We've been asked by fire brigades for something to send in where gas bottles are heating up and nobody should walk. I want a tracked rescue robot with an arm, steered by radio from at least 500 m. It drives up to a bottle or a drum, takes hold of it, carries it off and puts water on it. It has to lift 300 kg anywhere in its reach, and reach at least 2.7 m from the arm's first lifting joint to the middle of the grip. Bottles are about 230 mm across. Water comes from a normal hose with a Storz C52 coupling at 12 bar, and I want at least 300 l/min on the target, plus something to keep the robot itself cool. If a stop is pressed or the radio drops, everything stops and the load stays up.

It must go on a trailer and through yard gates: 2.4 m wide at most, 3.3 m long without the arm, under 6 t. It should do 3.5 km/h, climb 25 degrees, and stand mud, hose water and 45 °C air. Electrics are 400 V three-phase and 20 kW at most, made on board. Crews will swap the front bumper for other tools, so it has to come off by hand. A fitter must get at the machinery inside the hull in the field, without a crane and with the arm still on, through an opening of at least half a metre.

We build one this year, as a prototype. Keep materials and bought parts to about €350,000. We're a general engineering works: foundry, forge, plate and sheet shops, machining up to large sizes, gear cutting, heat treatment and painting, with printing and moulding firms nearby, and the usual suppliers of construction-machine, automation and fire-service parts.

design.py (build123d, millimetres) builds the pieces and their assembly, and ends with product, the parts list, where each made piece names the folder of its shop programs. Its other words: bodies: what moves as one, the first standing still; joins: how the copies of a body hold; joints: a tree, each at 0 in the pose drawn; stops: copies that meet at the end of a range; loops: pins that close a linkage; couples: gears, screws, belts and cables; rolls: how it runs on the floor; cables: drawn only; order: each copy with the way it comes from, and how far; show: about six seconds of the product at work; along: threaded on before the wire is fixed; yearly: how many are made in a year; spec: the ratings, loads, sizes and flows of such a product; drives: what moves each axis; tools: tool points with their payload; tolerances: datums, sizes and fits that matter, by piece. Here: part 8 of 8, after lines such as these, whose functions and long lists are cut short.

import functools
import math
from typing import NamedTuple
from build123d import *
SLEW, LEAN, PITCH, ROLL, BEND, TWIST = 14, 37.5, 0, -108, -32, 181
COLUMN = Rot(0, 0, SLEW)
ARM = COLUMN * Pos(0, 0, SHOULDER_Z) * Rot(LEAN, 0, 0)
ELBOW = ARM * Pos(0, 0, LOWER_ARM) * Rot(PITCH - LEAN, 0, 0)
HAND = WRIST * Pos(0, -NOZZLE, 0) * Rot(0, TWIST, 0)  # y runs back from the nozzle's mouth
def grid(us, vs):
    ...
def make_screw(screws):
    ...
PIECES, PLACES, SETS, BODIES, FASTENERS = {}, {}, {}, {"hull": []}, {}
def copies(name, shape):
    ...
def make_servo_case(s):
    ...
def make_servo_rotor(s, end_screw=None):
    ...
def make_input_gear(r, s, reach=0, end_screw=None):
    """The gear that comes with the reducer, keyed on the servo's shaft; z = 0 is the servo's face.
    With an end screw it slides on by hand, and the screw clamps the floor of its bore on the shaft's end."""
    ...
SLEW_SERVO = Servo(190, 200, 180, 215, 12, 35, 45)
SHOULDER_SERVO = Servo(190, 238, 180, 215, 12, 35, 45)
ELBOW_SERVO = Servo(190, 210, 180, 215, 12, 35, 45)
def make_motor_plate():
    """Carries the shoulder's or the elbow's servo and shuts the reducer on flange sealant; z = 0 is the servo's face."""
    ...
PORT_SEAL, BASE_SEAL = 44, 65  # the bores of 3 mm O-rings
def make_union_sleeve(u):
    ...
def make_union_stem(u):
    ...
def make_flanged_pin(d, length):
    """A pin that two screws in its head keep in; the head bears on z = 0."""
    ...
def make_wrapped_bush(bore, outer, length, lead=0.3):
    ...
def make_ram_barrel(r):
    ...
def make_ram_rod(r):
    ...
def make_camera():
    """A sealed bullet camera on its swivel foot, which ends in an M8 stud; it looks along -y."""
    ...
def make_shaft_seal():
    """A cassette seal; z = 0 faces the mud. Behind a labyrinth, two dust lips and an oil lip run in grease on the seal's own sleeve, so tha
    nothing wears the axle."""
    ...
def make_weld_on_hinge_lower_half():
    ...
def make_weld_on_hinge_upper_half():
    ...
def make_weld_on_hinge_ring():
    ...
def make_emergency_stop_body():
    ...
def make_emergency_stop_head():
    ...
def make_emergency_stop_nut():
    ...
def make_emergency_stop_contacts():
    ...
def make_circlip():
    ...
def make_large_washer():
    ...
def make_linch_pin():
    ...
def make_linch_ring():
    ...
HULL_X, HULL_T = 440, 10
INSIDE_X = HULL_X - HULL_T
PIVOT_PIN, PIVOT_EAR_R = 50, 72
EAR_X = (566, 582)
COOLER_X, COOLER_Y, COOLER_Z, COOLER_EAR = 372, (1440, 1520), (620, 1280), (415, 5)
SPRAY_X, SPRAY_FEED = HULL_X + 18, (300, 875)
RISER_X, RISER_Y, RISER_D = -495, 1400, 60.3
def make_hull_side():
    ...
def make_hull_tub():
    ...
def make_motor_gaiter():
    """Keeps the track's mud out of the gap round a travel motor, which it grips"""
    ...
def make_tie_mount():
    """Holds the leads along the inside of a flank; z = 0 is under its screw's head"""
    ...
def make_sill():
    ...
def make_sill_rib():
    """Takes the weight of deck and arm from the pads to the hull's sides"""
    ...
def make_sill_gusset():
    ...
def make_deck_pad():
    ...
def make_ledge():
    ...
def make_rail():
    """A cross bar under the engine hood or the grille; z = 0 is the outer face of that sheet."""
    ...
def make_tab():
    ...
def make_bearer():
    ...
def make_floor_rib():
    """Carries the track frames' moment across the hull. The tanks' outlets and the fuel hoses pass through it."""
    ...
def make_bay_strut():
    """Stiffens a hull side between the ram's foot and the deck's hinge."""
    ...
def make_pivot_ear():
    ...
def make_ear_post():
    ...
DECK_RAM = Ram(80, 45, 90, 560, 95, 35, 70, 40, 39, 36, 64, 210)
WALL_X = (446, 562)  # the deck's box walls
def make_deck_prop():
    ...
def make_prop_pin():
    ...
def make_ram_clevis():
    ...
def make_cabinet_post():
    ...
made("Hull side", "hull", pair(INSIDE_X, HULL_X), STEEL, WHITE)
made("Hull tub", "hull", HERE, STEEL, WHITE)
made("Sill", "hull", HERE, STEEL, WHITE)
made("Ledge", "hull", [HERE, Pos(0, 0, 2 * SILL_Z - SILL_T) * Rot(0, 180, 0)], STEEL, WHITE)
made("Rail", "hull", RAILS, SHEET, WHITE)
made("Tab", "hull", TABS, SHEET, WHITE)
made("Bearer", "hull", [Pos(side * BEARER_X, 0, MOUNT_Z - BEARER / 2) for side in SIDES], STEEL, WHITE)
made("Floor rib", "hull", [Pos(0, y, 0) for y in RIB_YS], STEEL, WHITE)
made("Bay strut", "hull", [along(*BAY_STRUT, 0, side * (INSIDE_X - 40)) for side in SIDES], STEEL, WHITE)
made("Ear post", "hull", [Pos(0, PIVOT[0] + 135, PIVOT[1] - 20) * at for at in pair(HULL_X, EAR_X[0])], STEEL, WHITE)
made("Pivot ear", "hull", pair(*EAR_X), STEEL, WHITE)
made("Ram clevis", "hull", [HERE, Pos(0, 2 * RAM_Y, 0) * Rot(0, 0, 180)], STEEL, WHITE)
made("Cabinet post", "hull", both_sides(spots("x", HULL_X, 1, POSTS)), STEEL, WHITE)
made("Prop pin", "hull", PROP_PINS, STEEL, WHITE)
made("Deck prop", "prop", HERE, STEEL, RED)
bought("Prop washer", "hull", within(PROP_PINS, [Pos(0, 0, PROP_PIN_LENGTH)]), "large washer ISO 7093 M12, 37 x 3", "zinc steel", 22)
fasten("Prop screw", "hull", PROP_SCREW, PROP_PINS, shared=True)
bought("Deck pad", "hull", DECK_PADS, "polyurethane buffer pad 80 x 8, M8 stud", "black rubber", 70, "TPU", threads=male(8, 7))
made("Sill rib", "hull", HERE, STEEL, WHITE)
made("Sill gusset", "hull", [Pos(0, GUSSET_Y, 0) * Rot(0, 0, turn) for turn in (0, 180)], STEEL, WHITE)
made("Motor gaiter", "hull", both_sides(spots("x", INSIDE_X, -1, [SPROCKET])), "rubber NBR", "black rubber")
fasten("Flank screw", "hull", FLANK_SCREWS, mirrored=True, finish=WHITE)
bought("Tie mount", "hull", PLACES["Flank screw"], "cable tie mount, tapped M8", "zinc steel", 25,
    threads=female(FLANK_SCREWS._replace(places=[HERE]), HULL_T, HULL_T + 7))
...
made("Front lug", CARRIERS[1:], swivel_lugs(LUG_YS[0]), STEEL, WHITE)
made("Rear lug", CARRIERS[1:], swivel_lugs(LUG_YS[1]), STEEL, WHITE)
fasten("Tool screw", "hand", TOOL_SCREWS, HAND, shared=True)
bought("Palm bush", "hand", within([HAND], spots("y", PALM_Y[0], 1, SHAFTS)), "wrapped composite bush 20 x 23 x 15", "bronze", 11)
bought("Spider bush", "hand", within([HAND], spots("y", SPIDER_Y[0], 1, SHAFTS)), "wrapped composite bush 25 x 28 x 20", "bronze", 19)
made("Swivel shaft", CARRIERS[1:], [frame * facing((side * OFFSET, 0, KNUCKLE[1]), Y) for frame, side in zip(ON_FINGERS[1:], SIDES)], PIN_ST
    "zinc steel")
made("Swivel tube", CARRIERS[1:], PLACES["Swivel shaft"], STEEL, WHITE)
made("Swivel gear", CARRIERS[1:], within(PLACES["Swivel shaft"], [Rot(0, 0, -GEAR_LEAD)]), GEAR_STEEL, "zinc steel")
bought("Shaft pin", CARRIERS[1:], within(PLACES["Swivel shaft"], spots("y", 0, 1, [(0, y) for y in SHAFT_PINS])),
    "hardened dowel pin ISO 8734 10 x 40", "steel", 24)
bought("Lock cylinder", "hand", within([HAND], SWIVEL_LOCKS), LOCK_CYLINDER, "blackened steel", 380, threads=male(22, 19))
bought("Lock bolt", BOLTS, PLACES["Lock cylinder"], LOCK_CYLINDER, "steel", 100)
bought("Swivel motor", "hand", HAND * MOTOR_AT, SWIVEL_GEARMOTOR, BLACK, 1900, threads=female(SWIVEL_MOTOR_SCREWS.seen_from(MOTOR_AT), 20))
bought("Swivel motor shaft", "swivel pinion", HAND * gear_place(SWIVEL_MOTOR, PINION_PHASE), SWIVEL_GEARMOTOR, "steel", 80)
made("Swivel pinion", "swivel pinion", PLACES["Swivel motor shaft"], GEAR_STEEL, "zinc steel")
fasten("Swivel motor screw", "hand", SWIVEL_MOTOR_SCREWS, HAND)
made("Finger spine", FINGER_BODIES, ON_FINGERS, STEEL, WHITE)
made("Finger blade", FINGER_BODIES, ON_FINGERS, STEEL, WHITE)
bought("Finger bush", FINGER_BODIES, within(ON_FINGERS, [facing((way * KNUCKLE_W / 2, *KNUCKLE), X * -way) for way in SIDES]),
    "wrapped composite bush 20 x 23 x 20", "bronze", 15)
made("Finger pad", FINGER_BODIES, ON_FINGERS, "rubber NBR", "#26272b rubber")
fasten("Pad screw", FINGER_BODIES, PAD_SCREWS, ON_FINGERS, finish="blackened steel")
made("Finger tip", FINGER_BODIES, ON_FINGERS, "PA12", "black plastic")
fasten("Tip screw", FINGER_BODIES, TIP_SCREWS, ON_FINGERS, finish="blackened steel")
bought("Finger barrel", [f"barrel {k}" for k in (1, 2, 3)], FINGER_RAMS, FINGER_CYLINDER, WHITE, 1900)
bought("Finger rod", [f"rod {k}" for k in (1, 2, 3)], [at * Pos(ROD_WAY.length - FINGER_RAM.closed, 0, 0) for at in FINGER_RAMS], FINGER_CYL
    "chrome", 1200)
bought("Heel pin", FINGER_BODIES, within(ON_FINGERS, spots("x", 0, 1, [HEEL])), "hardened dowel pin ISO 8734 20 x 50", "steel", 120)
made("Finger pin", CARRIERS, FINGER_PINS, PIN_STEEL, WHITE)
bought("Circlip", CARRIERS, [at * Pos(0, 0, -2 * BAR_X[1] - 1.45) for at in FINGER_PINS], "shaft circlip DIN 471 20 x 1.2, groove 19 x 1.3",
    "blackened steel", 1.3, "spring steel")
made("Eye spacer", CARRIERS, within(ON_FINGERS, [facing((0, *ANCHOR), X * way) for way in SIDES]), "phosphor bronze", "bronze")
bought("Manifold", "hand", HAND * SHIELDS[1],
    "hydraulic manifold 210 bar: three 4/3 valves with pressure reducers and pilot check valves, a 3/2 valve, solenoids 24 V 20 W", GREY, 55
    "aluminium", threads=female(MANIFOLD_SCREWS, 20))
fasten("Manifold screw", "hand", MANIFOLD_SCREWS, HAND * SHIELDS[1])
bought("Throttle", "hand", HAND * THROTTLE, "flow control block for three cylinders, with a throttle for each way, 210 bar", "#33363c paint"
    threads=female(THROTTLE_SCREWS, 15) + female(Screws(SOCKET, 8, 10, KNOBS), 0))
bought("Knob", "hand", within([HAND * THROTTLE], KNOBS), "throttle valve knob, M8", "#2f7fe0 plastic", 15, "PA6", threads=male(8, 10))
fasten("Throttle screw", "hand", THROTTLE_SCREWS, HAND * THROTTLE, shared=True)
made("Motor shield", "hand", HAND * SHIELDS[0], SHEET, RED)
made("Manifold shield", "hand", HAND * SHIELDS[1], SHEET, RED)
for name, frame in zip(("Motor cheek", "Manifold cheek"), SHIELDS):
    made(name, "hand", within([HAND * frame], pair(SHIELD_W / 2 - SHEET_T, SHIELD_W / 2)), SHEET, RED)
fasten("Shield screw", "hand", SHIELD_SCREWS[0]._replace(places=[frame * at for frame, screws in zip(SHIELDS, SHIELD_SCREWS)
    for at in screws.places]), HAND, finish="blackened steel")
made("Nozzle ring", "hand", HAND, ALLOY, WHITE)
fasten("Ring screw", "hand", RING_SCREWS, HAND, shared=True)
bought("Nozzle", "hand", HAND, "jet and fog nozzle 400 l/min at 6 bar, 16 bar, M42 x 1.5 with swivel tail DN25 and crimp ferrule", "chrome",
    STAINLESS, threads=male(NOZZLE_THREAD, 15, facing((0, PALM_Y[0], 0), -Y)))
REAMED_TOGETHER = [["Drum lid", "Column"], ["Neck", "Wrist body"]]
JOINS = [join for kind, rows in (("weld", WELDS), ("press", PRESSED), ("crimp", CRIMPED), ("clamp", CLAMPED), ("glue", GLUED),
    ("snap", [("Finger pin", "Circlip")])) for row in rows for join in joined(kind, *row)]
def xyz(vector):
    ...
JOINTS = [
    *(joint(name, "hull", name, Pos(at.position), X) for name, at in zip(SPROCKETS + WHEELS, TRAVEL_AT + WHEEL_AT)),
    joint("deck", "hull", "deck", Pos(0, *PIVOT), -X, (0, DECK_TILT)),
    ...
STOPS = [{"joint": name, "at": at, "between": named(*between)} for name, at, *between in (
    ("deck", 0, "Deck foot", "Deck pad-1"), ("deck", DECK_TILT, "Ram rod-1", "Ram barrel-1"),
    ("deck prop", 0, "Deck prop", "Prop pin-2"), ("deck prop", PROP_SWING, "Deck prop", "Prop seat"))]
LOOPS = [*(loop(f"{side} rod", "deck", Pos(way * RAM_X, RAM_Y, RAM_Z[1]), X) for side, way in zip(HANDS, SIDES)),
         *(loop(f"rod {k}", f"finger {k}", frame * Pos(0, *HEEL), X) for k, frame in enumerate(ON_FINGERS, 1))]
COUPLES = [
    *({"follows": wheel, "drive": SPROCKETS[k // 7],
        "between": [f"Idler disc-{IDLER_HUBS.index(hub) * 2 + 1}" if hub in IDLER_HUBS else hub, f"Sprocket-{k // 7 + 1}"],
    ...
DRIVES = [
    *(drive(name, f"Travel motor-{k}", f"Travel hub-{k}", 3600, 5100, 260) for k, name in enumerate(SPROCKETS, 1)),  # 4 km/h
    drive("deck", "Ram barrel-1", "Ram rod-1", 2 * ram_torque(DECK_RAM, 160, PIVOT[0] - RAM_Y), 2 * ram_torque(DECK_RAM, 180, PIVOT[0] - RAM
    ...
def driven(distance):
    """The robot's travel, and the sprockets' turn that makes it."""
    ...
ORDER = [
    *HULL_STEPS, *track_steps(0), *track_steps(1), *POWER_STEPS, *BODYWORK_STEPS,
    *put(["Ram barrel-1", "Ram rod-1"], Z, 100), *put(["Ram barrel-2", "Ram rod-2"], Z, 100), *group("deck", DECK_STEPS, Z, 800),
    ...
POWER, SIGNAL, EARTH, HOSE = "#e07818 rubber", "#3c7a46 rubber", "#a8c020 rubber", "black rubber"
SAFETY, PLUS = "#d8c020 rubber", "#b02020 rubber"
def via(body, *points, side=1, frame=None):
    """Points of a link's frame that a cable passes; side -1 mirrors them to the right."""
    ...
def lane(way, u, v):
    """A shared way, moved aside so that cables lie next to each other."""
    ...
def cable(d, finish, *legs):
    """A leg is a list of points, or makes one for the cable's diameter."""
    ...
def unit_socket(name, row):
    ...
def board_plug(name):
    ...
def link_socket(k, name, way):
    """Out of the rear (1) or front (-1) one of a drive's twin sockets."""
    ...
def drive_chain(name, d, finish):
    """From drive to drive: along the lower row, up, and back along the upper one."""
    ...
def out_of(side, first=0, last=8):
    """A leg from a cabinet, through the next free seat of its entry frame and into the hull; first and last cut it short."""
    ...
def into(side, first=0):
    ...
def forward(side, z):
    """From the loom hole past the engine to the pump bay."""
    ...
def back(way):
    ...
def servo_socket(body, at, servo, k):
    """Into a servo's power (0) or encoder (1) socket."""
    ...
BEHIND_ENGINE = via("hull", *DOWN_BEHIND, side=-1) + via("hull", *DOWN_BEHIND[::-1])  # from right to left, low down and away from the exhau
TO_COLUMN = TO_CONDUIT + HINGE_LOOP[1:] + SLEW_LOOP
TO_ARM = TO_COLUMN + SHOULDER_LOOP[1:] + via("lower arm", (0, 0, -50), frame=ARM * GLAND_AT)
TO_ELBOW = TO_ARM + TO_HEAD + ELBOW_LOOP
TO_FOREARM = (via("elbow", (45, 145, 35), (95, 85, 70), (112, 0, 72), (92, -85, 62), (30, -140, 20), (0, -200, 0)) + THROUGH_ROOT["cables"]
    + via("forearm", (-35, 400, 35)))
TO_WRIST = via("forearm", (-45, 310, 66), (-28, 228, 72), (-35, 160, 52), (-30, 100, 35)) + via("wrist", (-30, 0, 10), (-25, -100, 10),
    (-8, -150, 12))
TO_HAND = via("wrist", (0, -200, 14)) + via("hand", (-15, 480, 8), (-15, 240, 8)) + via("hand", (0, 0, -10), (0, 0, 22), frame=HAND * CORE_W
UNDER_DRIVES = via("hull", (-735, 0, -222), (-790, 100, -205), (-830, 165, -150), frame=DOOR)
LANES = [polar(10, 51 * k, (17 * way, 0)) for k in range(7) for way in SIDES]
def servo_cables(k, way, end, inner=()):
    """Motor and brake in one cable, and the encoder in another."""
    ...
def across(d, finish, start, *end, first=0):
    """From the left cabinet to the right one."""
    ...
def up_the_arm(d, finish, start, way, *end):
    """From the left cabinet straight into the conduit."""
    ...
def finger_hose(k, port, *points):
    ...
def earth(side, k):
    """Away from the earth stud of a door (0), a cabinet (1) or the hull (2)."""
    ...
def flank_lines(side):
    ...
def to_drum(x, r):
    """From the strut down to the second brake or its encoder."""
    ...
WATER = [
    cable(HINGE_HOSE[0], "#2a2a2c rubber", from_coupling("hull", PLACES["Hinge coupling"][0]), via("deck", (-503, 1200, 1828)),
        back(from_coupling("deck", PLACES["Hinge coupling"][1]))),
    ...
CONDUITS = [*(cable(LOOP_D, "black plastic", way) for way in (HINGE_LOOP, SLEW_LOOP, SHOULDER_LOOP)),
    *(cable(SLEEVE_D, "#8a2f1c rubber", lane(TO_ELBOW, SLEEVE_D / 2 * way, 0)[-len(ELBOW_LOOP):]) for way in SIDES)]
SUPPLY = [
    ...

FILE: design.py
    cable(7, EARTH, unit_socket("Contactors", -1)[:2], lane(back(UNDER_DRIVES), 0, -12), via("hull", (-720, -150, -240), frame=DOOR), back(earth(-1, 1))),
    *(cable(8, HOSE, unit_socket("Converter", 1)[:2], via("hull", at, frame=DOOR), back(end[:2])) for at, end in (
        ((830, 30, 100), unit_socket("Computer", -1)), ((790, 125, 30), unit_socket("Radio", -1)), ((800, -10, -45), board_plug("supply")))),
    cable(10, POWER, unit_socket("Contactors", -1)[:2], lane(back(UNDER_DRIVES), 0, -24), out_of(-1, 2),
        via("hull", (330, 1335, 930), (130, 1352, 985), (65, 1370, 962), (60, 1385, 960), side=-1)),  # the cooler's fan
    # the switched 24 V
    cable(12, PLUS, unit_socket("Converter", 0)[:2], via("hull", (800, 100, -200), frame=DOOR), back(unit_socket("Stop contactors", -1)[:2])),
    *(cable(9, PLUS, unit_socket("Stop contactors", 1)[:2], via("hull", at, frame=DOOR), back(unit_socket(name, -1)[:2]))
        for name, at in (("Valve driver", (850, 105, 20)), ("Swivel driver", (820, -50, -150)))),
    cable(8, PLUS, unit_socket("Stop contactors", 0), out_of(1, 1), back(BEHIND_ENGINE), into(-1), back(link_socket(3, "24 V", -1))),
    *drive_chain("24 V", 8, PLUS),
]
SERVO_CABLES = [
    *servo_cables(0, forward(-1, 880), lambda k: via("hull", (-250, 400, 810), (-210, 130 - 15 * k, 760), (-110, 110 - 15 * k, 745))
        + via("deck", (10, 240 + 15 * k, 725), (130, 220 + 15 * k, 690))
        + servo_socket("deck", SLEW_AT * SLEW_MOTOR, SLEW_SERVO, k)),  # in a loop, for the deck to rise
    *servo_cables(1, BEHIND_ENGINE + TO_ARM, lambda k: via("lower arm", (-185, 50 + 20 * k, 270), (-228, 95 + 20 * k, 135 - 25 * k))
        + servo_socket("lower arm", ARM * SHOULDER_MOTOR, SHOULDER_SERVO, k)),
    *servo_cables(2, BEHIND_ENGINE + TO_ELBOW, lambda k: via("elbow", (40, 140, -40), (75, 70, -110))
        + servo_socket("elbow", ELBOW * ELBOW_MOTOR, ELBOW_SERVO, k)),
    *servo_cables(3, BEHIND_ENGINE + TO_ELBOW,
        lambda k: via("elbow", *((20 * k - 10, y, z) for y, z in ((135, 50), (140, 100), (180, 119), (240, 116), (380, 105), (435, 119))))),
    *servo_cables(4, BEHIND_ENGINE + TO_ELBOW, lambda k: via("forearm", (-58, 310, 55 - 15 * k), (-62, 249, 48 - 12 * k)), TO_FOREARM),
    *servo_cables(5, BEHIND_ENGINE + TO_ELBOW, lambda k: via("wrist", (-31, -146, 16 - 16 * k), (-50, -160, 22 - 22 * k)), TO_FOREARM + TO_WRIST[:-1]),
]
HAND_LINES = [
    *(cable(10, HOSE, via("hull", (350, 190 + 30 * n, 540), (300, 330, 660)), back(forward(1, 820)), lane(TO_ELBOW, *LANES[n]),
        lane(TO_FOREARM + TO_WRIST + TO_HAND, 11 * n - 5.5, -4),
            via("hand", (20 * n - 10, 185, 95), (20 * n - 10, SPIDER_Y[0] - 200, 110), frame=HAND * SHIELDS[1])) for n in (0, 1)),  # oil, to and fro
    *(up_the_arm(d, SIGNAL, unit_socket(name, 0), lane(TO_ELBOW, *LANES[12 + n]), lane(TO_FOREARM + TO_WRIST + TO_HAND, 8 * n - 4, 3), end)
        for n, (d, name, end) in enumerate((
        (8, "Valve driver", via("hand", (28, 200, 100), (28, 235, 178), (18, 248, 175), frame=HAND * SHIELDS[1])),
        (9, "Swivel driver", via("hand", (-70, 185, -10), (-20, 185, -70), (15, 190, -150), (SWIVEL_MOTOR[0], SPIDER_Y[0] - 190, SWIVEL_MOTOR[1])))))),
    *(cable(8, HOSE, via("hand", (u, 213, 135 + v), (u + 5, 190, 130 + v), frame=HAND * SHIELDS[1]),
        via("hand", (-45, 196 + u, 58 + v), (45, 196 + u, 58 + v)),
            via("hand", (u, 180, 100 + v), (u, PALM_Y[1] + 60, 100 + v), frame=HAND * THROTTLE)) for u, v in grid((-12, 0, 12), (0, 12))),  # two for each finger
    *(cable(8, HOSE, via("hand", (-20, 213, 90 + 10 * k), (-35, 195 - 10 * k, 70), frame=HAND * SHIELDS[1]),
        via("hand", (-45, 215 - 10 * k, -45 - 8 * k), (-20 * k, 260, -85)), via("hand", (0, 0, 100), (0, 0, 70), frame=at))
        for k, at in enumerate(PLACES["Lock cylinder"])),  # one valve draws both bolts
    finger_hose(0, 0, (25, 335, 270), (85, 305, 270), (135, 250, 190)), finger_hose(0, 1, (35, 210, 250), (90, 215, 200)),
    finger_hose(1, 0, (265, 335, -130), (335, 310, -50), (335, 280, 65), (270, 250, 125)),
    finger_hose(1, 1, (265, 205, -135), (335, 215, -60), (300, 235, 35), (200, 245, 70)),
    finger_hose(2, 0, (-215, 335, -175), (-160, 305, -275), (-45, 285, -332), (88, 270, -330), (205, 260, -268), (285, 250, -165), (280, 240, -20)),
    finger_hose(2, 1, (-195, 213, -165), (-105, 213, -235), (15, 220, -268), (165, 225, -262), (262, 235, -170), (250, 230, -20)),
]
CONTROLS = [
    cable(6, SIGNAL, unit_socket("Computer", 0), back(unit_socket("Radio", 0))),
    cable(6, SIGNAL, unit_socket("Computer", 1), via("hull", (830, 30, 240), frame=DOOR), back(unit_socket("Valve driver", 1)[:2])),  # CAN
    cable(6, SIGNAL, unit_socket("Valve driver", 1), via("hull", (830, -60, 150), frame=DOOR), back(unit_socket("Swivel driver", 1)[:2])),
    across(7, SIGNAL, unit_socket("Computer", -1), back(link_socket(3, "CAN", -1)), first=1),
    *drive_chain("CAN", 7, SIGNAL),
    *(across(7, HOSE, unit_socket("Radio", 1), via("hull", (-915, 1300, 1100), (-900, 1300, 1450)), via("hull", (0, 0, -60), (0, 0, -20), frame=at))
        for at in (ANTENNA, STUB_ANTENNA)),
    cable(8, SIGNAL, unit_socket("Valve driver", 0), out_of(1), forward(1, 780), via("hull", (170, 330, 760), (55, 240, 655), (45, 235, 625))),  # swash plates
    cable(6, HOSE, unit_socket("Computer", 0), out_of(1), forward(1, 860),
        via("hull", (330, 0, 850), (300, -560, 850), (302, -640, 858), (310, -695, 885), (310, -700, 917))),  # lamp
    cable(7, HOSE, unit_socket("Valve driver", 0), out_of(1), back(BEHIND_ENGINE)[:5],
        via("hull", (-330, 1530, 530), (-410, 1550, 550), (-455, 1550, 550), (-525, 1545, 548), (-562, 1545, 575), (-535, 1560, 605), (-497, 1585, 590)),
        via("hull", (0, -110, 3), (0, -110, 15), frame=INLET)),
    cable(7, HOSE, unit_socket("Valve driver", 0), out_of(1), back(BEHIND_ENGINE), via("hull", (-420, 1318, 925), (-465, 1325, 935), (-550, 1375, 950),
        (-545, 1465, 965)), via("hull", (0, -110, -15), (0, -110, 13), frame=PLACES["Jet valve"][0])),
    cable(6, HOSE, unit_socket("Valve driver", 0), out_of(1), back(BEHIND_ENGINE), via("hull", (-420, 1312, 912), (-470, 1330, 915)),
        via("hull", (0, 70, 55), (0, 55, 55), frame=SADDLE)),  # the spray valve
    # the engine's starter, speed and sensors
    cable(10, SIGNAL, unit_socket("Computer", -1), out_of(1), via("hull", (300, 1250, 800), (190, 1205, 725), (130, 1200, 715))),
    up_the_arm(8, HOSE, unit_socket("Valve driver", 0), TO_COLUMN, to_drum(245, 48)),  # second shoulder brake
    up_the_arm(6, SIGNAL, unit_socket("Computer", 1), TO_COLUMN, to_drum(320, 43)),  # and its encoder
    up_the_arm(6, HOSE, unit_socket("Computer", 0), TO_ELBOW[:-3],
        via("elbow", (-150, 215, 150), (-135, 80, 265), (-70, -70, 335), (-10, -115, 395), (0, -145, 411))),  # camera
]
STOP_CIRCUIT = [
    cable(6, SAFETY, board_plug("radio"), back(unit_socket("Radio", 0))),
    cable(6, SAFETY, board_plug("left button"), via("hull", (0, 0, -110), (0, 0, -48), frame=STOP_BUTTONS[0])),
    across(6, SAFETY, board_plug("right button"), UNDER_DRIVES, via("hull", (-850, 170, 120), frame=DOOR),
        via("hull", (0, 0, -75), (0, 0, -48), frame=STOP_BUTTONS[1]), first=2),
    cable(6, SIGNAL, board_plug("computer"), back(unit_socket("Computer", -1))),
    cable(6, SAFETY, board_plug("rail"), via("hull", (810, 20, -150), frame=DOOR), back(unit_socket("Stop contactors", 1)[:2])),  # their coils
    across(7, SAFETY, board_plug("contactors"), lane(UNDER_DRIVES, 0, 16), back(unit_socket("Contactors", 0)), first=2),
    across(6, SAFETY, board_plug("drives"), back(link_socket(3, "safe torque off", -1)), first=1),
    *drive_chain("safe torque off", 6, SAFETY),
    cable(8, SAFETY, board_plug("tracks"), out_of(1), forward(1, 760), via("hull", (170, 350, 750), (50, 280, 655), (40, 275, 625))),  # brake release and bypass
    cable(6, SAFETY, unit_socket("Stop contactors", 0), out_of(1, 1), via("hull", (300, 1240, 820), (190, 1150, 765), (130, 1145, 755))),  # fuel solenoid
]
FLUIDS = [
    cable(10, HOSE, via("column", (-90, 0, 104), (-92, 2, 116), (-125, 45, 135), (-130, 80, 85), (-70, 82, 50), (-57, 82, 50),
        frame=COLUMN * ON_SHOULDER)),  # grease
    cable(32, HOSE, via("hull", (125, -282, 320), (115, -215, 345), (20, -155, 490), (0, PUMP_Y, CRANK_Z))),  # oil to the pumps
    cable(22, HOSE, via("hull", (315, COOLER_Y[0], 720), (345, 1300, 710), (330, 900, 640), (300, 500, 700), (295, 0, 780), (225, -300, 785),
        (215, -385, 780))),  # and back from the cooler
    cable(22, HOSE, via("hull", (20, 70, 625), (25, 75, 665), (60, 200, 715), (190, 400, 715), (285, 600, 725), (340, 900, 715), (345, 1300, 745),
        (315, COOLER_Y[0], 755))),  # from the pumps' case to the cooler
    cable(12, HOSE, via("hull", (-305, -282, 320), (-270, -252, 330), (-190, -232, 330), (-185, 200, 322), (-185, 400, 320), (-170, 780, 320),
        (-172, 885, 330), (-139, 920, 335))),  # fuel
    cable(10, HOSE, via("hull", (-130, 880, 760), (-200, 800, 780), (-215, 400, 780), (-215, -300, 785), (-215, -385, 780))),  # and what the engine returns
]
CABLES = [*WATER, *CONDUITS, *SERVO_CABLES, *HAND_LINES, *SUPPLY, *CONTROLS, *STOP_CIRCUIT, *FLUIDS, *flank_lines(1), *flank_lines(-1)]

if __name__ == "__main__":
    assembly = Compound(children=[
        *copies("Hull side", make_hull_side()),  # Hull side
        *copies("Hull tub", make_hull_tub()),  # Hull tub
        *copies("Sill", make_sill()),  # Sill
        *copies("Ledge", make_ledge()),  # Ledge
        *copies("Rail", make_rail()),  # Rail
        *copies("Tab", make_tab()),  # Tab
        *copies("Bearer", make_bearer()),  # Bearer
        *copies("Floor rib", make_floor_rib()),  # Floor rib
        *copies("Bay strut", make_bay_strut()),  # Bay strut
        *copies("Ear post", make_ear_post()),  # Ear post
        *copies("Pivot ear", make_pivot_ear()),  # Pivot ear
        *copies("Ram clevis", make_ram_clevis()),  # Ram clevis
        *copies("Cabinet post", make_cabinet_post()),  # Cabinet post
        *copies("Prop pin", make_prop_pin()),  # Prop pin
        *copies("Deck prop", make_deck_prop()),  # Deck prop
        *copies("Prop washer", make_large_washer()),  # Prop washer
        *copies("Hexagon screw M12x25", make_screw(FASTENERS["Hexagon screw M12x25"])),  # Hexagon screw M12x25
        *copies("Deck pad", make_deck_pad()),  # Deck pad
        *copies("Sill rib", make_sill_rib()),  # Sill rib
        *copies("Sill gusset", make_sill_gusset()),  # Sill gusset
        *copies("Motor gaiter", make_motor_gaiter()),  # Motor gaiter
        *copies("Flank screw", make_screw(FASTENERS["Flank screw"])),  # Flank screw
        *copies("Tie mount", make_tie_mount()),  # Tie mount
        *copies("Frame spacer", make_frame_spacer()),  # Frame spacer
        *copies("Frame plate", make_frame_plate()),  # Frame plate
        *copies("Frame top", make_frame_top()),  # Frame top
        *copies("Frame web", make_frame_web()),  # Frame web
        *copies("Guard left", make_guard(1)),  # Guard left
        *copies("Guard right", make_guard(-1)),  # Guard right
        *copies("Guard screw", make_screw(FASTENERS["Guard screw"])),  # Guard screw
        *copies("Yoke guide", make_yoke_guide()),  # Yoke guide
        *copies("Front hatch", make_hatch(0)),  # Front hatch
        *copies("Rear hatch", make_hatch(1)),  # Rear hatch
        *copies("Hexagon screw M8x12", make_screw(FASTENERS["Hexagon screw M8x12"])),  # Hexagon screw M8x12
        *copies("Roller", make_roller()),  # Roller
        *copies("Rear idler hub", make_idler_hub(HUB_LENGTH)),  # Rear idler hub
        *copies("Front idler hub", make_idler_hub(FRONT_HUB_LENGTH)),  # Front idler hub
        *copies("Idler disc", make_idler_disc()),  # Idler disc
        *copies("Wheel bush", make_wrapped_bush(AXLE_D, *WHEEL_BUSH, AXLE_FILLET)),  # Wheel bush
        *copies("Wheel seal", make_shaft_seal()),  # Wheel seal
        *copies("Axle", make_axle(FRAME_GAP, HUB_LENGTH, AXLE_BOLTS.d)),  # Axle
        *copies("Front axle", make_axle(YOKE_GAP, FRONT_HUB_LENGTH, YOKE_SCREWS.d)),  # Front axle
        *copies("Oil plug", make_screw(FASTENERS["Oil plug"])),  # Oil plug
        *copies("Axle bolt", make_screw(FASTENERS["Axle bolt"])),  # Axle bolt
        *copies("Yoke", make_yoke()),  # Yoke
        *copies("Axle seat", make_axle_seat()),  # Axle seat
        *copies("Yoke screw", make_screw(FASTENERS["Yoke screw"])),  # Yoke screw
        *copies("Tensioner", make_tensioner()),  # Tensioner
        *copies("Tensioner screw", make_screw(FASTENERS["Tensioner screw"])),  # Tensioner screw
        *copies("Travel motor", make_travel_motor()),  # Travel motor
        *copies("Travel hub", make_travel_hub()),  # Travel hub
        *copies("Travel motor screw", make_screw(FASTENERS["Travel motor screw"])),  # Travel motor screw
        *copies("Sprocket", make_sprocket()),  # Sprocket
        *copies("Sprocket screw", make_screw(FASTENERS["Sprocket screw"])),  # Sprocket screw
        *copies("Track", make_track()),  # Track
        *copies("Engine mount", make_engine_mount()),  # Engine mount
        *copies("Engine", make_engine()),  # Engine
        *copies("Generator", make_generator()),  # Generator
        *copies("Pump stack", make_pump_stack()),  # Pump stack
        *copies("Socket screw M10x35", make_screw(FASTENERS["Socket screw M10x35"])),  # Socket screw M10x35
        *copies("Pump screw", make_screw(FASTENERS["Pump screw"])),  # Pump screw
        *copies("Cooler duct", make_cooler_duct()),  # Cooler duct
        *copies("Cooler seal", make_cooler_seal()),  # Cooler seal
        *copies("Cooler mount", make_cooler_mount()),  # Cooler mount
        *copies("Cooler", make_cooler()),  # Cooler
        *copies("Tank base", make_tank_base()),  # Tank base
        *copies("Tank shell", make_tank_shell()),  # Tank shell
        *copies("Tank wall", make_tank_wall()),  # Tank wall
        *copies("Tank end", make_tank_end()),  # Tank end
        *copies("Tank boss", make_tank_boss()),  # Tank boss
        *copies("Filler cap", make_filler_cap()),  # Filler cap
        *copies("Tank outlet", make_tank_outlet()),  # Tank outlet
        *copies("Tank screw", make_screw(FASTENERS["Tank screw"])),  # Tank screw
        *copies("Battery", make_battery()),  # Battery
        *copies("Main fuse", make_main_fuse()),  # Main fuse
        *copies("Isolator", make_isolator()),  # Isolator
        *copies("Isolator screw", make_screw(FASTENERS["Isolator screw"])),  # Isolator screw
        *copies("Battery tray", make_battery_tray()),  # Battery tray
        *copies("Battery strap", make_battery_strap()),  # Battery strap
        *copies("Strap screw", make_screw(FASTENERS["Strap screw"])),  # Strap screw
        *copies("Valve block", make_valve_block()),  # Valve block
        *copies("Valve screw", make_screw(FASTENERS["Valve screw"])),  # Valve screw
        *copies("Oil filter", make_oil_filter()),  # Oil filter
        *copies("Socket screw M8x20", make_screw(FASTENERS["Socket screw M8x20"])),  # Socket screw M8x20
        *copies("Fender", make_fender()),  # Fender
        *copies("Fender lip", make_fender_lip()),  # Fender lip
        *copies("Fender angle", make_fender_angle()),  # Fender angle
        *copies("Fender screw", make_screw(FASTENERS["Fender screw"])),  # Fender screw
        *copies("Fender bracket", make_fender_bracket()),  # Fender bracket
        *copies("Hood", make_hood()),  # Hood
        *copies("Hood side left", make_hood_side(1)),  # Hood side left
        *copies("Hood side right", make_hood_side(-1)),  # Hood side right
        *copies("Hood screw", make_screw(FASTENERS["Hood screw"])),  # Hood screw
        *copies("Eye bolt", make_eye_bolt()),  # Eye bolt
        *copies("Lamp", make_lamp()),  # Lamp
        *copies("Hexagon nut M12", make_nut()),  # Hexagon nut M12
        *copies("Engine hood", make_engine_hood()),  # Engine hood
        *copies("Grille", make_grille()),  # Grille
        *copies("Button screw M8x16", make_screw(FASTENERS["Button screw M8x16"])),  # Button screw M8x16
        *copies("Spray pipe", make_spray_pipe()),  # Spray pipe
        *copies("Spray nozzle", make_spray_nozzle()),  # Spray nozzle
        *copies("Spray tee", make_spray_tee()),  # Spray tee
        *copies("Spray clamp", make_clamp_half(SPRAY_D, SPRAY_X - HULL_X, 6, 17, 30)),  # Spray clamp
        *copies("Spray clamp screw", make_screw(FASTENERS["Spray clamp screw"])),  # Spray clamp screw
        *copies("Nose spray", make_nose_spray()),  # Nose spray
        *copies("Bumper", make_bumper()),  # Bumper
        *copies("Bumper cap", make_bumper_cap()),  # Bumper cap
        *copies("Hoop", make_hoop()),  # Hoop
        *copies("Inner bumper lug", make_bumper_lug(HITCHES[0][0] - LUG_X)),  # Inner bumper lug
        *copies("Outer bumper lug", make_bumper_lug(HITCHES[0][0] + LUG_X)),  # Outer bumper lug
        *copies("Hoop lug", make_hoop_lug()),  # Hoop lug
        *copies("Carrier", make_carrier()),  # Carrier
        *copies("Hitch", make_hitch()),  # Hitch
        *copies("Carrier arm", make_carrier_arm()),  # Carrier arm
        *copies("Carrier foot", make_carrier_foot()),  # Carrier foot
        *copies("Carrier pad", make_carrier_pad()),  # Carrier pad
        *copies("Carrier screw", make_screw(FASTENERS["Carrier screw"])),  # Carrier screw
        *copies("Hitch pin", make_hitch_pin()),  # Hitch pin
        *copies("Linch pin", make_linch_pin()),  # Linch pin
        *copies("Linch ring", make_linch_ring()),  # Linch ring
        *copies("Cabinet wall left", make_cabinet_wall(1)),  # Cabinet wall left
        *copies("Cabinet wall right", make_cabinet_wall(-1)),  # Cabinet wall right
        *copies("Cabinet roof left", make_cabinet_roof(1)),  # Cabinet roof left
        *copies("Cabinet roof right", make_cabinet_roof(-1)),  # Cabinet roof right
        *copies("Cabinet back left", make_cabinet_back(1)),  # Cabinet back left
        *copies("Cabinet back right", make_cabinet_back(-1)),  # Cabinet back right
        *copies("Cabinet arch", make_cabinet_arch()),  # Cabinet arch
        *copies("Cabinet face", make_cabinet_face()),  # Cabinet face
        *copies("Hull grommet", make_grommet()),  # Hull grommet
        *copies("Cable entry left", make_cable_entry(1)),  # Cable entry left
        *copies("Cable entry right", make_cable_entry(-1)),  # Cable entry right
        *copies("Entry screw", make_screw(FASTENERS["Entry screw"])),  # Entry screw
        *copies("Chiller", make_chiller()),  # Chiller
        *copies("Chiller screw", make_screw(FASTENERS["Chiller screw"])),  # Chiller screw
        *copies("Resistor", make_box(*BOXES["Resistor"])),  # Resistor
        *copies("Door", make_door()),  # Door
        *copies("Door frame", make_door_frame()),  # Door frame
        *copies("Door seal", make_door_seal()),  # Door seal
        *copies("Earth stud", make_earth_stud(0)),  # Earth stud

        *copies("Earth bolt", make_earth_stud(HULL_T - 1)),  # Earth bolt
        *copies("Hinge pin", make_weld_on_hinge_lower_half()),  # Hinge pin
        *copies("Hinge ring", make_weld_on_hinge_ring()),  # Hinge ring
        *copies("Hinge socket", make_weld_on_hinge_upper_half()),  # Hinge socket
        *copies("Lock housing", make_lock_housing()),  # Lock housing
        *copies("Lock nut", make_lock_nut()),  # Lock nut
        *copies("Lock knob", make_lock_knob()),  # Lock knob
        *copies("Lock tongue", make_lock_tongue()),  # Lock tongue
        *copies("Servo drive", make_box(0, 0, *DRIVE, LINKS.values())),  # Servo drive
        *copies("Contactors", make_box(*BOXES["Contactors"])),  # Contactors
        *copies("Computer", make_box(*BOXES["Computer"])),  # Computer
        *copies("Radio", make_box(*BOXES["Radio"])),  # Radio
        *copies("Converter", make_box(*BOXES["Converter"])),  # Converter
        *copies("Stop contactors", make_box(*BOXES["Stop contactors"])),  # Stop contactors
        *copies("Swivel driver", make_box(*BOXES["Swivel driver"])),  # Swivel driver
        *copies("Valve driver", make_box(*BOXES["Valve driver"])),  # Valve driver
        *copies("Unit screw", make_screw(FASTENERS["Unit screw"])),  # Unit screw
        *copies("Board post", make_board_post()),  # Board post
        *copies("Safety board", make_safety_board()),  # Safety board
        *copies("Board screw", make_screw(FASTENERS["Board screw"])),  # Board screw
        *copies("Stop body", make_emergency_stop_body()),  # Stop body
        *copies("Stop button", make_emergency_stop_head()),  # Stop button
        *copies("Stop nut", make_emergency_stop_nut()),  # Stop nut
        *copies("Stop contacts", make_emergency_stop_contacts()),  # Stop contacts
        *copies("Antenna", make_antenna()),  # Antenna
        *copies("Stub antenna", make_stub_antenna()),  # Stub antenna
        *copies("Deck plate", make_deck_plate()),  # Deck plate
        *copies("Slew ring", make_slew_ring()),  # Slew ring
        *copies("Inner wall", make_inner_wall()),  # Inner wall
        *copies("Deck beam", make_deck_beam()),  # Deck beam
        *copies("Outer wall left", make_outer_wall(1)),  # Outer wall left
        *copies("Outer wall right", make_outer_wall(-1)),  # Outer wall right
        *copies("Deck side cover", make_deck_side_cover()),  # Deck side cover
        *copies("Wall cap", make_wall_cap()),  # Wall cap
        *copies("Pivot hub", make_pivot_hub()),  # Pivot hub
        *copies("Ram boss", make_ram_boss()),  # Ram boss
        *copies("Bulkhead", make_bulkhead()),  # Bulkhead
        *copies("Bulkhead cover", make_bulkhead_cover()),  # Bulkhead cover
        *copies("Prop seat", make_prop_seat()),  # Prop seat
        *copies("Prop cheek", make_prop_cheek()),  # Prop cheek
        *copies("Deck nose", make_deck_nose()),  # Deck nose
        *copies("Deck foot", make_deck_foot()),  # Deck foot
        *copies("Buffer block", make_buffer_block()),  # Buffer block
        *copies("Deck pipe", make_deck_pipe()),  # Deck pipe
        *copies("Pipe stay", make_pipe_stay()),  # Pipe stay
        *copies("Conduit rail", make_conduit_rail()),  # Conduit rail
        *copies("Buffer pad", make_buffer_pad()),  # Buffer pad
        *copies("Socket screw M8x25", make_screw(FASTENERS["Socket screw M8x25"])),  # Socket screw M8x25
        *copies("Deck switch", make_deck_switch()),  # Deck switch
        *copies("Pivot bush", make_wrapped_bush(50, 55, 40)),  # Pivot bush
        *copies("Pivot pin", make_flanged_pin(PIVOT_PIN, EAR_X[1] - INSIDE_X + 2)),  # Pivot pin
        *copies("Ram barrel", make_ram_barrel(DECK_RAM)),  # Ram barrel
        *copies("Ram rod", make_ram_rod(DECK_RAM)),  # Ram rod
        *copies("Ram pin", make_flanged_pin(DECK_RAM.pin, WALL_X[1] - WALL_X[0])),  # Ram pin
        *copies("Ram pin screw", make_screw(FASTENERS["Ram pin screw"])),  # Ram pin screw
        *copies("Riser", make_riser()),  # Riser
        *copies("Upper riser", make_upper_riser()),  # Upper riser
        *copies("Jet valve", make_jet_valve()),  # Jet valve
        *copies("Inlet bracket", make_inlet_bracket()),  # Inlet bracket
        *copies("Socket screw M12x30", make_screw(FASTENERS["Socket screw M12x30"])),  # Socket screw M12x30
        *copies("Spray valve", make_spray_valve()),  # Spray valve
        *copies("Riser clamp", make_clamp_half(RISER_D, -RISER_X - HULL_X, 8, 39, 45)),  # Riser clamp
        *copies("Riser screw", make_screw(FASTENERS["Riser screw"])),  # Riser screw
        *copies("Inlet valve", make_inlet_valve()),  # Inlet valve
        *copies("Hinge coupling", make_hose_coupling(*HINGE_HOSE)),  # Hinge coupling
        *copies("Slew coupling", make_hose_coupling(*SLEW_HOSE)),  # Slew coupling
        *copies("Conduit", make_conduit()),  # Conduit
        *copies("Deck conduit clamp", make_conduit_clamp(CONDUIT_D)),  # Deck conduit clamp
        *copies("Slew reducer case", make_slew_case()),  # Slew reducer case
        *copies("Slew reducer output", make_slew_output()),  # Slew reducer output
        *copies("Slew input gear", make_input_gear(SLEW_REDUCER, SLEW_SERVO, end_screw=SLEW_GEAR_SCREW)),  # Slew input gear
        *copies("Socket screw M16x55", make_screw(FASTENERS["Socket screw M16x55"])),  # Socket screw M16x55
        *copies("Slew output screw", make_screw(FASTENERS["Slew output screw"])),  # Slew output screw
        *copies("Slew plate", make_slew_plate()),  # Slew plate
        *copies("Slew output dowel", make_screw(FASTENERS["Slew output dowel"])),  # Slew output dowel
        *copies("Slew servo", make_servo_case(SLEW_SERVO)),  # Slew servo
        *copies("Slew rotor", make_servo_rotor(SLEW_SERVO, SLEW_GEAR_SCREW)),  # Slew rotor
        *copies("Slew union sleeve", make_union_sleeve(SLEW_UNION_SIZE)),  # Slew union sleeve
        *copies("Slew union stem", make_union_stem(SLEW_UNION_SIZE)),  # Slew union stem
        *copies("Drain elbow", make_drain_elbow()),  # Drain elbow
        *copies("Column", make_column()),  # Column
        *copies("Shoulder reducer output", make_output(SHOULDER_REDUCER, DRUM_SCREWS)),  # Shoulder reducer output
        *copies("Drum screw", make_screw(FASTENERS["Drum screw"])),  # Drum screw
        *copies("Drum lid", make_drum_lid()),  # Drum lid
        *copies("Lid screw", make_screw(FASTENERS["Lid screw"])),  # Lid screw
        *copies("Drum dowel", make_screw(FASTENERS["Drum dowel"])),  # Drum dowel
        *copies("Lid dowel", make_screw(FASTENERS["Lid dowel"])),  # Lid dowel
        *copies("Greaser", make_greaser()),  # Greaser
        *copies("Grease banjo", make_grease_banjo()),  # Grease banjo
        *copies("Safety brake", make_encoder_base()),  # Safety brake
        *copies("Shoulder encoder", make_encoder()),  # Shoulder encoder
        *copies("Post foot", make_post_foot()),  # Post foot
        *copies("Water post", make_water_post()),  # Water post
        *copies("Post screw", make_screw(FASTENERS["Post screw"])),  # Post screw
        *copies("Seal screw", make_screw(FASTENERS["Seal screw"])),  # Seal screw
        *copies("Shoulder union sleeve", make_union_sleeve(SHOULDER_UNION_SIZE)),  # Shoulder union sleeve
        *copies("Shoulder union stem", make_union_stem(SHOULDER_UNION_SIZE)),  # Shoulder union stem
        *copies("Post cap", make_post_cap()),  # Post cap
        *copies("Cap screw", make_screw(FASTENERS["Cap screw"])),  # Cap screw
        *copies("Stop arm", make_stop_arm()),  # Stop arm
        *copies("Stop arm screw", make_screw(FASTENERS["Stop arm screw"])),  # Stop arm screw
        *copies("Strut", make_strut()),  # Strut
        *copies("Strut screw", make_screw(FASTENERS["Strut screw"])),  # Strut screw
        *copies("Strut conduit clamp", make_conduit_clamp(LOOP_D + 2)),  # Strut conduit clamp
        *copies("Base seal", make_port_seal(BASE_SEAL)),  # Base seal
        *copies("Port seal", make_port_seal(PORT_SEAL)),  # Port seal
        *copies("Foot ring", make_foot_ring()),  # Foot ring
        *copies("Foot shell", make_foot_shell()),  # Foot shell
        *copies("Arm front", make_arm_face(-1)),  # Arm front
        *copies("Arm back", make_arm_face(1)),  # Arm back
        *copies("Arm right", make_arm_right()),  # Arm right
        *copies("Arm left", make_arm_left()),  # Arm left
        *copies("Arm gusset", make_arm_gusset()),  # Arm gusset
        *copies("Head ring", make_head_ring()),  # Head ring
        *copies("Head plate", make_head_plate()),  # Head plate
        *copies("Head lug", make_head_lug()),  # Head lug
        *copies("Foot duct", make_foot_duct()),  # Foot duct
        *copies("Duct back", make_duct_back()),  # Duct back
        *copies("Hose nipple", make_hose_nipple()),  # Hose nipple
        *copies("Head elbow", make_head_elbow()),  # Head elbow
        *copies("Foot hatch", make_foot_hatch()),  # Foot hatch
        *copies("Red hatch screw", make_screw(FASTENERS["Red hatch screw"])),  # Red hatch screw
        *copies("Shoulder reducer case", make_shoulder_case()),  # Shoulder reducer case
        *copies("Shoulder input gear", make_input_gear(SHOULDER_REDUCER, SHOULDER_SERVO, 210)),  # Shoulder input gear
        *copies("Foot screw", make_screw(FASTENERS["Foot screw"])),  # Foot screw
        *copies("Motor plate", make_motor_plate()),  # Motor plate
        *copies("Shoulder servo", make_servo_case(SHOULDER_SERVO)),  # Shoulder servo
        *copies("Shoulder rotor", make_servo_rotor(SHOULDER_SERVO)),  # Shoulder rotor
        *copies("Arm panel", make_arm_panel()),  # Arm panel
        *copies("Panel screw", make_screw(FASTENERS["Panel screw"])),  # Panel screw
        *copies("Conduit gland", make_conduit_gland()),  # Conduit gland
        *copies("Gland screw", make_screw(FASTENERS["Gland screw"])),  # Gland screw
        *copies("Water block", make_water_block()),  # Water block
        *copies("Block screw", make_screw(FASTENERS["Block screw"])),  # Block screw
        *copies("Elbow union sleeve", make_union_sleeve(ELBOW_UNION_SIZE)),  # Elbow union sleeve
        *copies("Elbow union stem", make_union_stem(ELBOW_UNION_SIZE)),  # Elbow union stem
        *copies("Swivel bearing outer", make_swivel_bearing(True)),  # Swivel bearing outer
        *copies("Swivel bearing inner", make_swivel_bearing(False)),  # Swivel bearing inner
        *copies("Socket screw M6x20", make_screw(FASTENERS["Socket screw M6x20"])),  # Socket screw M6x20
        *copies("Elbow reducer output", make_output(ELBOW_REDUCER, HEAD_SCREWS)),  # Elbow reducer output
        *copies("Elbow housing", make_elbow_housing()),  # Elbow housing
        *copies("Loom gland", make_loom_gland()),  # Loom gland
        *copies("Grease nipple", make_grease_nipple()),  # Grease nipple
        *copies("Breather", make_breather()),  # Breather
        *copies("Elbow reducer case", make_elbow_case()),  # Elbow reducer case
        *copies("Elbow input gear", make_input_gear(ELBOW_REDUCER, ELBOW_SERVO)),  # Elbow input gear
        *copies("Elbow servo", make_servo_case(ELBOW_SERVO)),  # Elbow servo
        *copies("Elbow rotor", make_servo_rotor(ELBOW_SERVO)),  # Elbow rotor
        *copies("Stop pad", make_stop_pad()),  # Stop pad
        *copies("Lobe sleeve", make_lobe_sleeve()),  # Lobe sleeve
        *copies("Button screw M6x12", make_screw(FASTENERS["Button screw M6x12"])),  # Button screw M6x12
        *copies("Roll drive", make_roll_drive()),  # Roll drive
        *copies("Roll shaft", make_roll_shaft()),  # Roll shaft
        *copies("Roll pinion", make_roll_pinion()),  # Roll pinion
        *copies("Pinion washer", make_pinion_washer()),  # Pinion washer
        *copies("Pinion screw", make_screw(FASTENERS["Pinion screw"])),  # Pinion screw
        *copies("Socket screw M12x35", make_screw(FASTENERS["Socket screw M12x35"])),  # Socket screw M12x35
        *copies("Nose screw", make_screw(FASTENERS["Nose screw"])),  # Nose screw
        *copies("Motor cover", make_motor_cover()),  # Motor cover
        *copies("Cover end", make_cover_end()),  # Cover end
        *copies("Bearing outer ring", make_bearing_ring(outer=True)),  # Bearing outer ring
        *copies("Bearing inner ring", make_bearing_ring(outer=False)),  # Bearing inner ring
        *copies("Water ring", make_water_ring()),  # Water ring
        *copies("Ring set screw", make_screw(FASTENERS["Ring set screw"])),  # Ring set screw
        *copies("Feed tube", make_feed_tube()),  # Feed tube
        *copies("Feed seal", make_feed_seal(FEED_SEATS[1])),  # Feed seal
        *copies("Lower feed seal", make_feed_seal(FEED_SEATS[0])),  # Lower feed seal
        *copies("Feed set screw", make_screw(FASTENERS["Feed set screw"])),  # Feed set screw
        *copies("Feed plug", make_gallery_plug()),  # Feed plug
        *copies("Water spindle", make_water_spindle()),  # Water spindle
        *copies("Roll gear", make_roll_gear()),  # Roll gear
        *copies("Spindle screw", make_screw(FASTENERS["Spindle screw"])),  # Spindle screw
        *copies("Collar", make_collar()),  # Collar
        *copies("Collar seal", make_collar_seal()),  # Collar seal
        *copies("Collar screw", make_screw(FASTENERS["Collar screw"])),  # Collar screw
        *copies("Swivel arm", make_swivel_arm()),  # Swivel arm
        *copies("Gallery plug", make_gallery_plug()),  # Gallery plug
        *copies("Hose tail", make_hose_tail()),  # Hose tail
        *copies("Stub tail", make_hose_tail()),  # Stub tail
        *copies("Elbow hose", make_elbow_hose()),  # Elbow hose
        *copies("White hose clamp", make_hose_clamp(HOSE_D)),  # White hose clamp
        *copies("Red hose clamp", make_hose_clamp(HOSE_D)),  # Red hose clamp
        *copies("Camera", make_camera()),  # Camera
        *copies("Root ring", make_root_ring()),  # Root ring
        *copies("Root seal", make_root_seal()),  # Root seal
        *copies("Forearm tube", make_forearm_tube()),  # Forearm tube
        *copies("Fork", make_fork()),  # Fork
        *copies("Bend reducer case", make_bend_case()),  # Bend reducer case
        *copies("Bend reducer output", make_bend_output()),  # Bend reducer output
        *copies("Bend input shaft", make_bend_input()),  # Bend input shaft
        *copies("Bend case screw", make_screw(FASTENERS["Bend case screw"])),  # Bend case screw
        *copies("Bend output screw", make_screw(FASTENERS["Bend output screw"])),  # Bend output screw
        *copies("Bend case dowel", make_screw(FASTENERS["Bend case dowel"])),  # Bend case dowel
        *copies("Diamond pin", make_screw(FASTENERS["Diamond pin"])),  # Diamond pin
        *copies("Servo plate", make_servo_plate()),  # Servo plate
        *copies("Servo plate screw", make_screw(FASTENERS["Servo plate screw"])),  # Servo plate screw
        *copies("Bend servo", make_servo_case(BEND_SERVO)),  # Bend servo
        *copies("Bend rotor", make_servo_rotor(BEND_SERVO)),  # Bend rotor
        *copies("Large pulley", make_pulley(PULLEYS[0])),  # Large pulley
        *copies("Small pulley", make_pulley(PULLEYS[1], PULLEY_SET_SCREW)),  # Small pulley
        *copies("Pulley set screw", make_screw(FASTENERS["Pulley set screw"])),  # Pulley set screw
        *copies("Belt", make_belt()),  # Belt
        *copies("Belt cover", make_belt_cover()),  # Belt cover
        *copies("Belt cover screw", make_screw(FASTENERS["Belt cover screw"])),  # Belt cover screw
        *copies("Trunnion", make_trunnion()),  # Trunnion
        *copies("Trunnion screw", make_screw(FASTENERS["Trunnion screw"])),  # Trunnion screw
        *copies("Wrist body", make_wrist_body()),  # Wrist body
        *copies("Side plate", make_side_plate()),  # Side plate
        *copies("Side bearing outer", make_side_bearing(outer=True)),  # Side bearing outer
        *copies("Side bearing inner", make_side_bearing(outer=False)),  # Side bearing inner
        *copies("Neck", make_neck()),  # Neck
        *copies("Plate dowel", make_screw(FASTENERS["Plate dowel"])),  # Plate dowel
        *copies("Twist actuator", make_actuator_case()),  # Twist actuator
        *copies("Twist output", make_actuator_output()),  # Twist output
        *copies("Actuator screw", make_screw(FASTENERS["Actuator screw"])),  # Actuator screw
        *copies("Hand flange", make_hand_flange()),  # Hand flange
        *copies("Core", make_core()),  # Core
        *copies("Palm", make_palm()),  # Palm
        *copies("Spider", make_spider()),  # Spider
        *copies("Fixed lug", make_fixed_lug()),  # Fixed lug
        *copies("Finger bar", make_finger_bar()),  # Finger bar
        *copies("End plate", make_end_plate()),  # End plate
        *copies("Front lug", make_swivel_lug(pinned=False)),  # Front lug
        *copies("Rear lug", make_swivel_lug(pinned=True)),  # Rear lug
        *copies("Palm bush", make_wrapped_bush(JOURNAL, PALM_BUSH, 15)),  # Palm bush
        *copies("Spider bush", make_wrapped_bush(SHAFT_D, SHAFT_BUSH, 20)),  # Spider bush
        *copies("Swivel shaft", make_swivel_shaft()),  # Swivel shaft
        *copies("Swivel tube", make_swivel_tube()),  # Swivel tube
        *copies("Swivel gear", make_swivel_gear()),  # Swivel gear
        *copies("Shaft pin", make_shaft_pin()),  # Shaft pin
        *copies("Lock cylinder", make_lock_cylinder()),  # Lock cylinder
        *copies("Lock bolt", make_lock_bolt()),  # Lock bolt
        *copies("Swivel motor", make_swivel_motor()),  # Swivel motor
        *copies("Swivel motor shaft", make_swivel_motor_shaft()),  # Swivel motor shaft
        *copies("Swivel pinion", make_swivel_pinion()),  # Swivel pinion
        *copies("Swivel motor screw", make_screw(FASTENERS["Swivel motor screw"])),  # Swivel motor screw
        *copies("Finger spine", make_finger_spine()),  # Finger spine
        *copies("Finger blade", make_finger_blade()),  # Finger blade
        *copies("Finger bush", make_wrapped_bush(20, 23, 20)),  # Finger bush
        *copies("Finger pad", make_finger_pad()),  # Finger pad
        *copies("Pad screw", make_screw(FASTENERS["Pad screw"])),  # Pad screw
        *copies("Finger tip", make_finger_tip()),  # Finger tip
        *copies("Tip screw", make_screw(FASTENERS["Tip screw"])),  # Tip screw

        *copies("Finger barrel", make_ram_barrel(FINGER_RAM)),  # Finger barrel
        *copies("Finger rod", make_ram_rod(FINGER_RAM)),  # Finger rod
        *copies("Heel pin", make_heel_pin()),  # Heel pin
        *copies("Finger pin", make_finger_pin()),  # Finger pin
        *copies("Circlip", make_circlip()),  # Circlip
        *copies("Eye spacer", make_eye_spacer()),  # Eye spacer
        *copies("Manifold", make_manifold()),  # Manifold
        *copies("Manifold screw", make_screw(FASTENERS["Manifold screw"])),  # Manifold screw
        *copies("Throttle", make_throttle()),  # Throttle
        *copies("Knob", make_knob()),  # Knob
        *copies("Socket screw M6x25", make_screw(FASTENERS["Socket screw M6x25"])),  # Socket screw M6x25
        *copies("Motor shield", make_shield(0)),  # Motor shield
        *copies("Manifold shield", make_shield(1)),  # Manifold shield
        *copies("Motor cheek", make_shield_cheek(0)),  # Motor cheek
        *copies("Manifold cheek", make_shield_cheek(1)),  # Manifold cheek
        *copies("Shield screw", make_screw(FASTENERS["Shield screw"])),  # Shield screw
        *copies("Nozzle ring", make_nozzle_ring()),  # Nozzle ring
        *copies("Nozzle", make_nozzle()),  # Nozzle
    ])

product = {
    "name": "Tracked firefighting and rescue robot",
    "yearly": 1,
    "pieces": PIECES,
    "bodies": BODIES,
    "joins": JOINS,
    "tolerances": {"together": REAMED_TOGETHER},
    "joints": JOINTS,
    "stops": STOPS,
    "loops": LOOPS,
    "couples": COUPLES,
    "drives": DRIVES,
    "tools": [{"on": "Nozzle-1", "at": xyz((HAND * Pos(0, -100, 0)).position), "payload_kg": 300}],
    # Rails
    #   400 V three-phase, 29 A: generator -> breakers -> chiller, cooler's fan (3 A), and two contactors in series -> six servo drives (20 A rated, 45 A peak each), whose
    #     DC links are joined and brake into the resistor outside; an insulation monitor watches it, each motor cable has an earth core, and
    #     doors, cabinets, hull and engine are bonded
    #   24 V, 40 A: two batteries in series, charged by the alternator -> main fuses -> starter, and fused converter -> computer, radio, safety board,
    #     lamp; the return runs through the engine and the isolator
    #   switched 24 V, 30 A: converter -> two stop contactors in series -> valve driver, swivel driver, dump valves, fuel solenoid, and the servo
    #     drives' logic and brake outputs
    #   oil at 380 bar: tandem pump -> travel motors; at 160 bar: auxiliary pump -> valve blocks -> deck rams and the hand's manifold -> filters ->
    #     cooler -> left tank; leak and charge oil: travel motors' cases -> pumps' case -> cooler
    #   water at 12 bar: Storz coupling -> inlet valve -> riser -> jet valve -> four rotary unions -> nozzle, 400 l/min at 6 bar; ahead of the jet valve,
    #     the spray valve feeds flanks and nose; the lowest point, under the slew union, drains itself when the pressure is off
    # Loads and inputs
    #   slew, shoulder, elbow, roll, bend, twist: servo drives 1 to 6, an orange cable for motor and brake, a green one for the encoder
    #   swivel motor (5 A rated, 15 A peak), its brake and encoder: the swivel driver, one cable with 2 x 2.5 mm2 for the motor, which loses 0.7 V
    #   hand and hull solenoids, swash plates, inlet, jet and spray valves, second shoulder brake: the valve driver, 2 A an output, a cable each
    #   commands: one CAN line from the computer to the valve driver and the swivel driver, another from drive to drive
    #   engine's starter and speed, lamp: the computer's outputs; antennas: the radio
    #   three cameras, two deck switches, two stroke sensors, shoulder encoder: the computer's inputs, a cable each
    #   two stop buttons and the radio's stop contact: both channels of the safety board, yellow cables
    #   the safety board's relays feed the coils of the mains and stop contactors, the drives' safe torque off, and the track brakes' release with the
    #     pumps' bypass. A stop takes the power from every motor, solenoid and brake, whatever the computer does: brakes set, valves centre, the
    #     dump valves open, check valves hold deck and fingers, the water shuts and the engine stops
    "cables": CABLES,
    "order": ORDER,
    "rolls": {"along": [0, -1, 0], "wheels": []},
    "show": [
        {"move": {"slew": -SLEW, **dict.fromkeys(BOLTS, BOLT_STROKE - 0.3)}, "seconds": 0.6},
        {"move": {**driven(250), "shoulder": 8, "forearm roll": -ROLL / 5}, "seconds": 0.6},
        {"move": {**driven(700), "shoulder": 20, "forearm roll": -ROLL / 2, "left swivel": SWING / 2}, "seconds": 1},
        {"move": {"shoulder": 35, "elbow": 2, "forearm roll": -ROLL, "bend": -5, "twist": -90, **dict.fromkeys(BOLTS, 0)}, "seconds": 1.3},
        {"move": {"left swivel": SWING / 2, **{f"finger {k}": 45 for k in (1, 2, 3)}}, "seconds": 0.8},
        {"move": {"deck": 5, "slew": 30, "shoulder": -10, "elbow": 25, "bend": 20, "twist": -150}, "seconds": 1.6},
        {"move": {**driven(0), **dict.fromkeys(["deck", "slew", "shoulder", "elbow", "forearm roll", "bend", "twist"], 0)}, "seconds": 1.6},
    ],
    "spec": {
        "grams": 4500000,
        "volts": 400,
        "watts": 20000,
    },
}
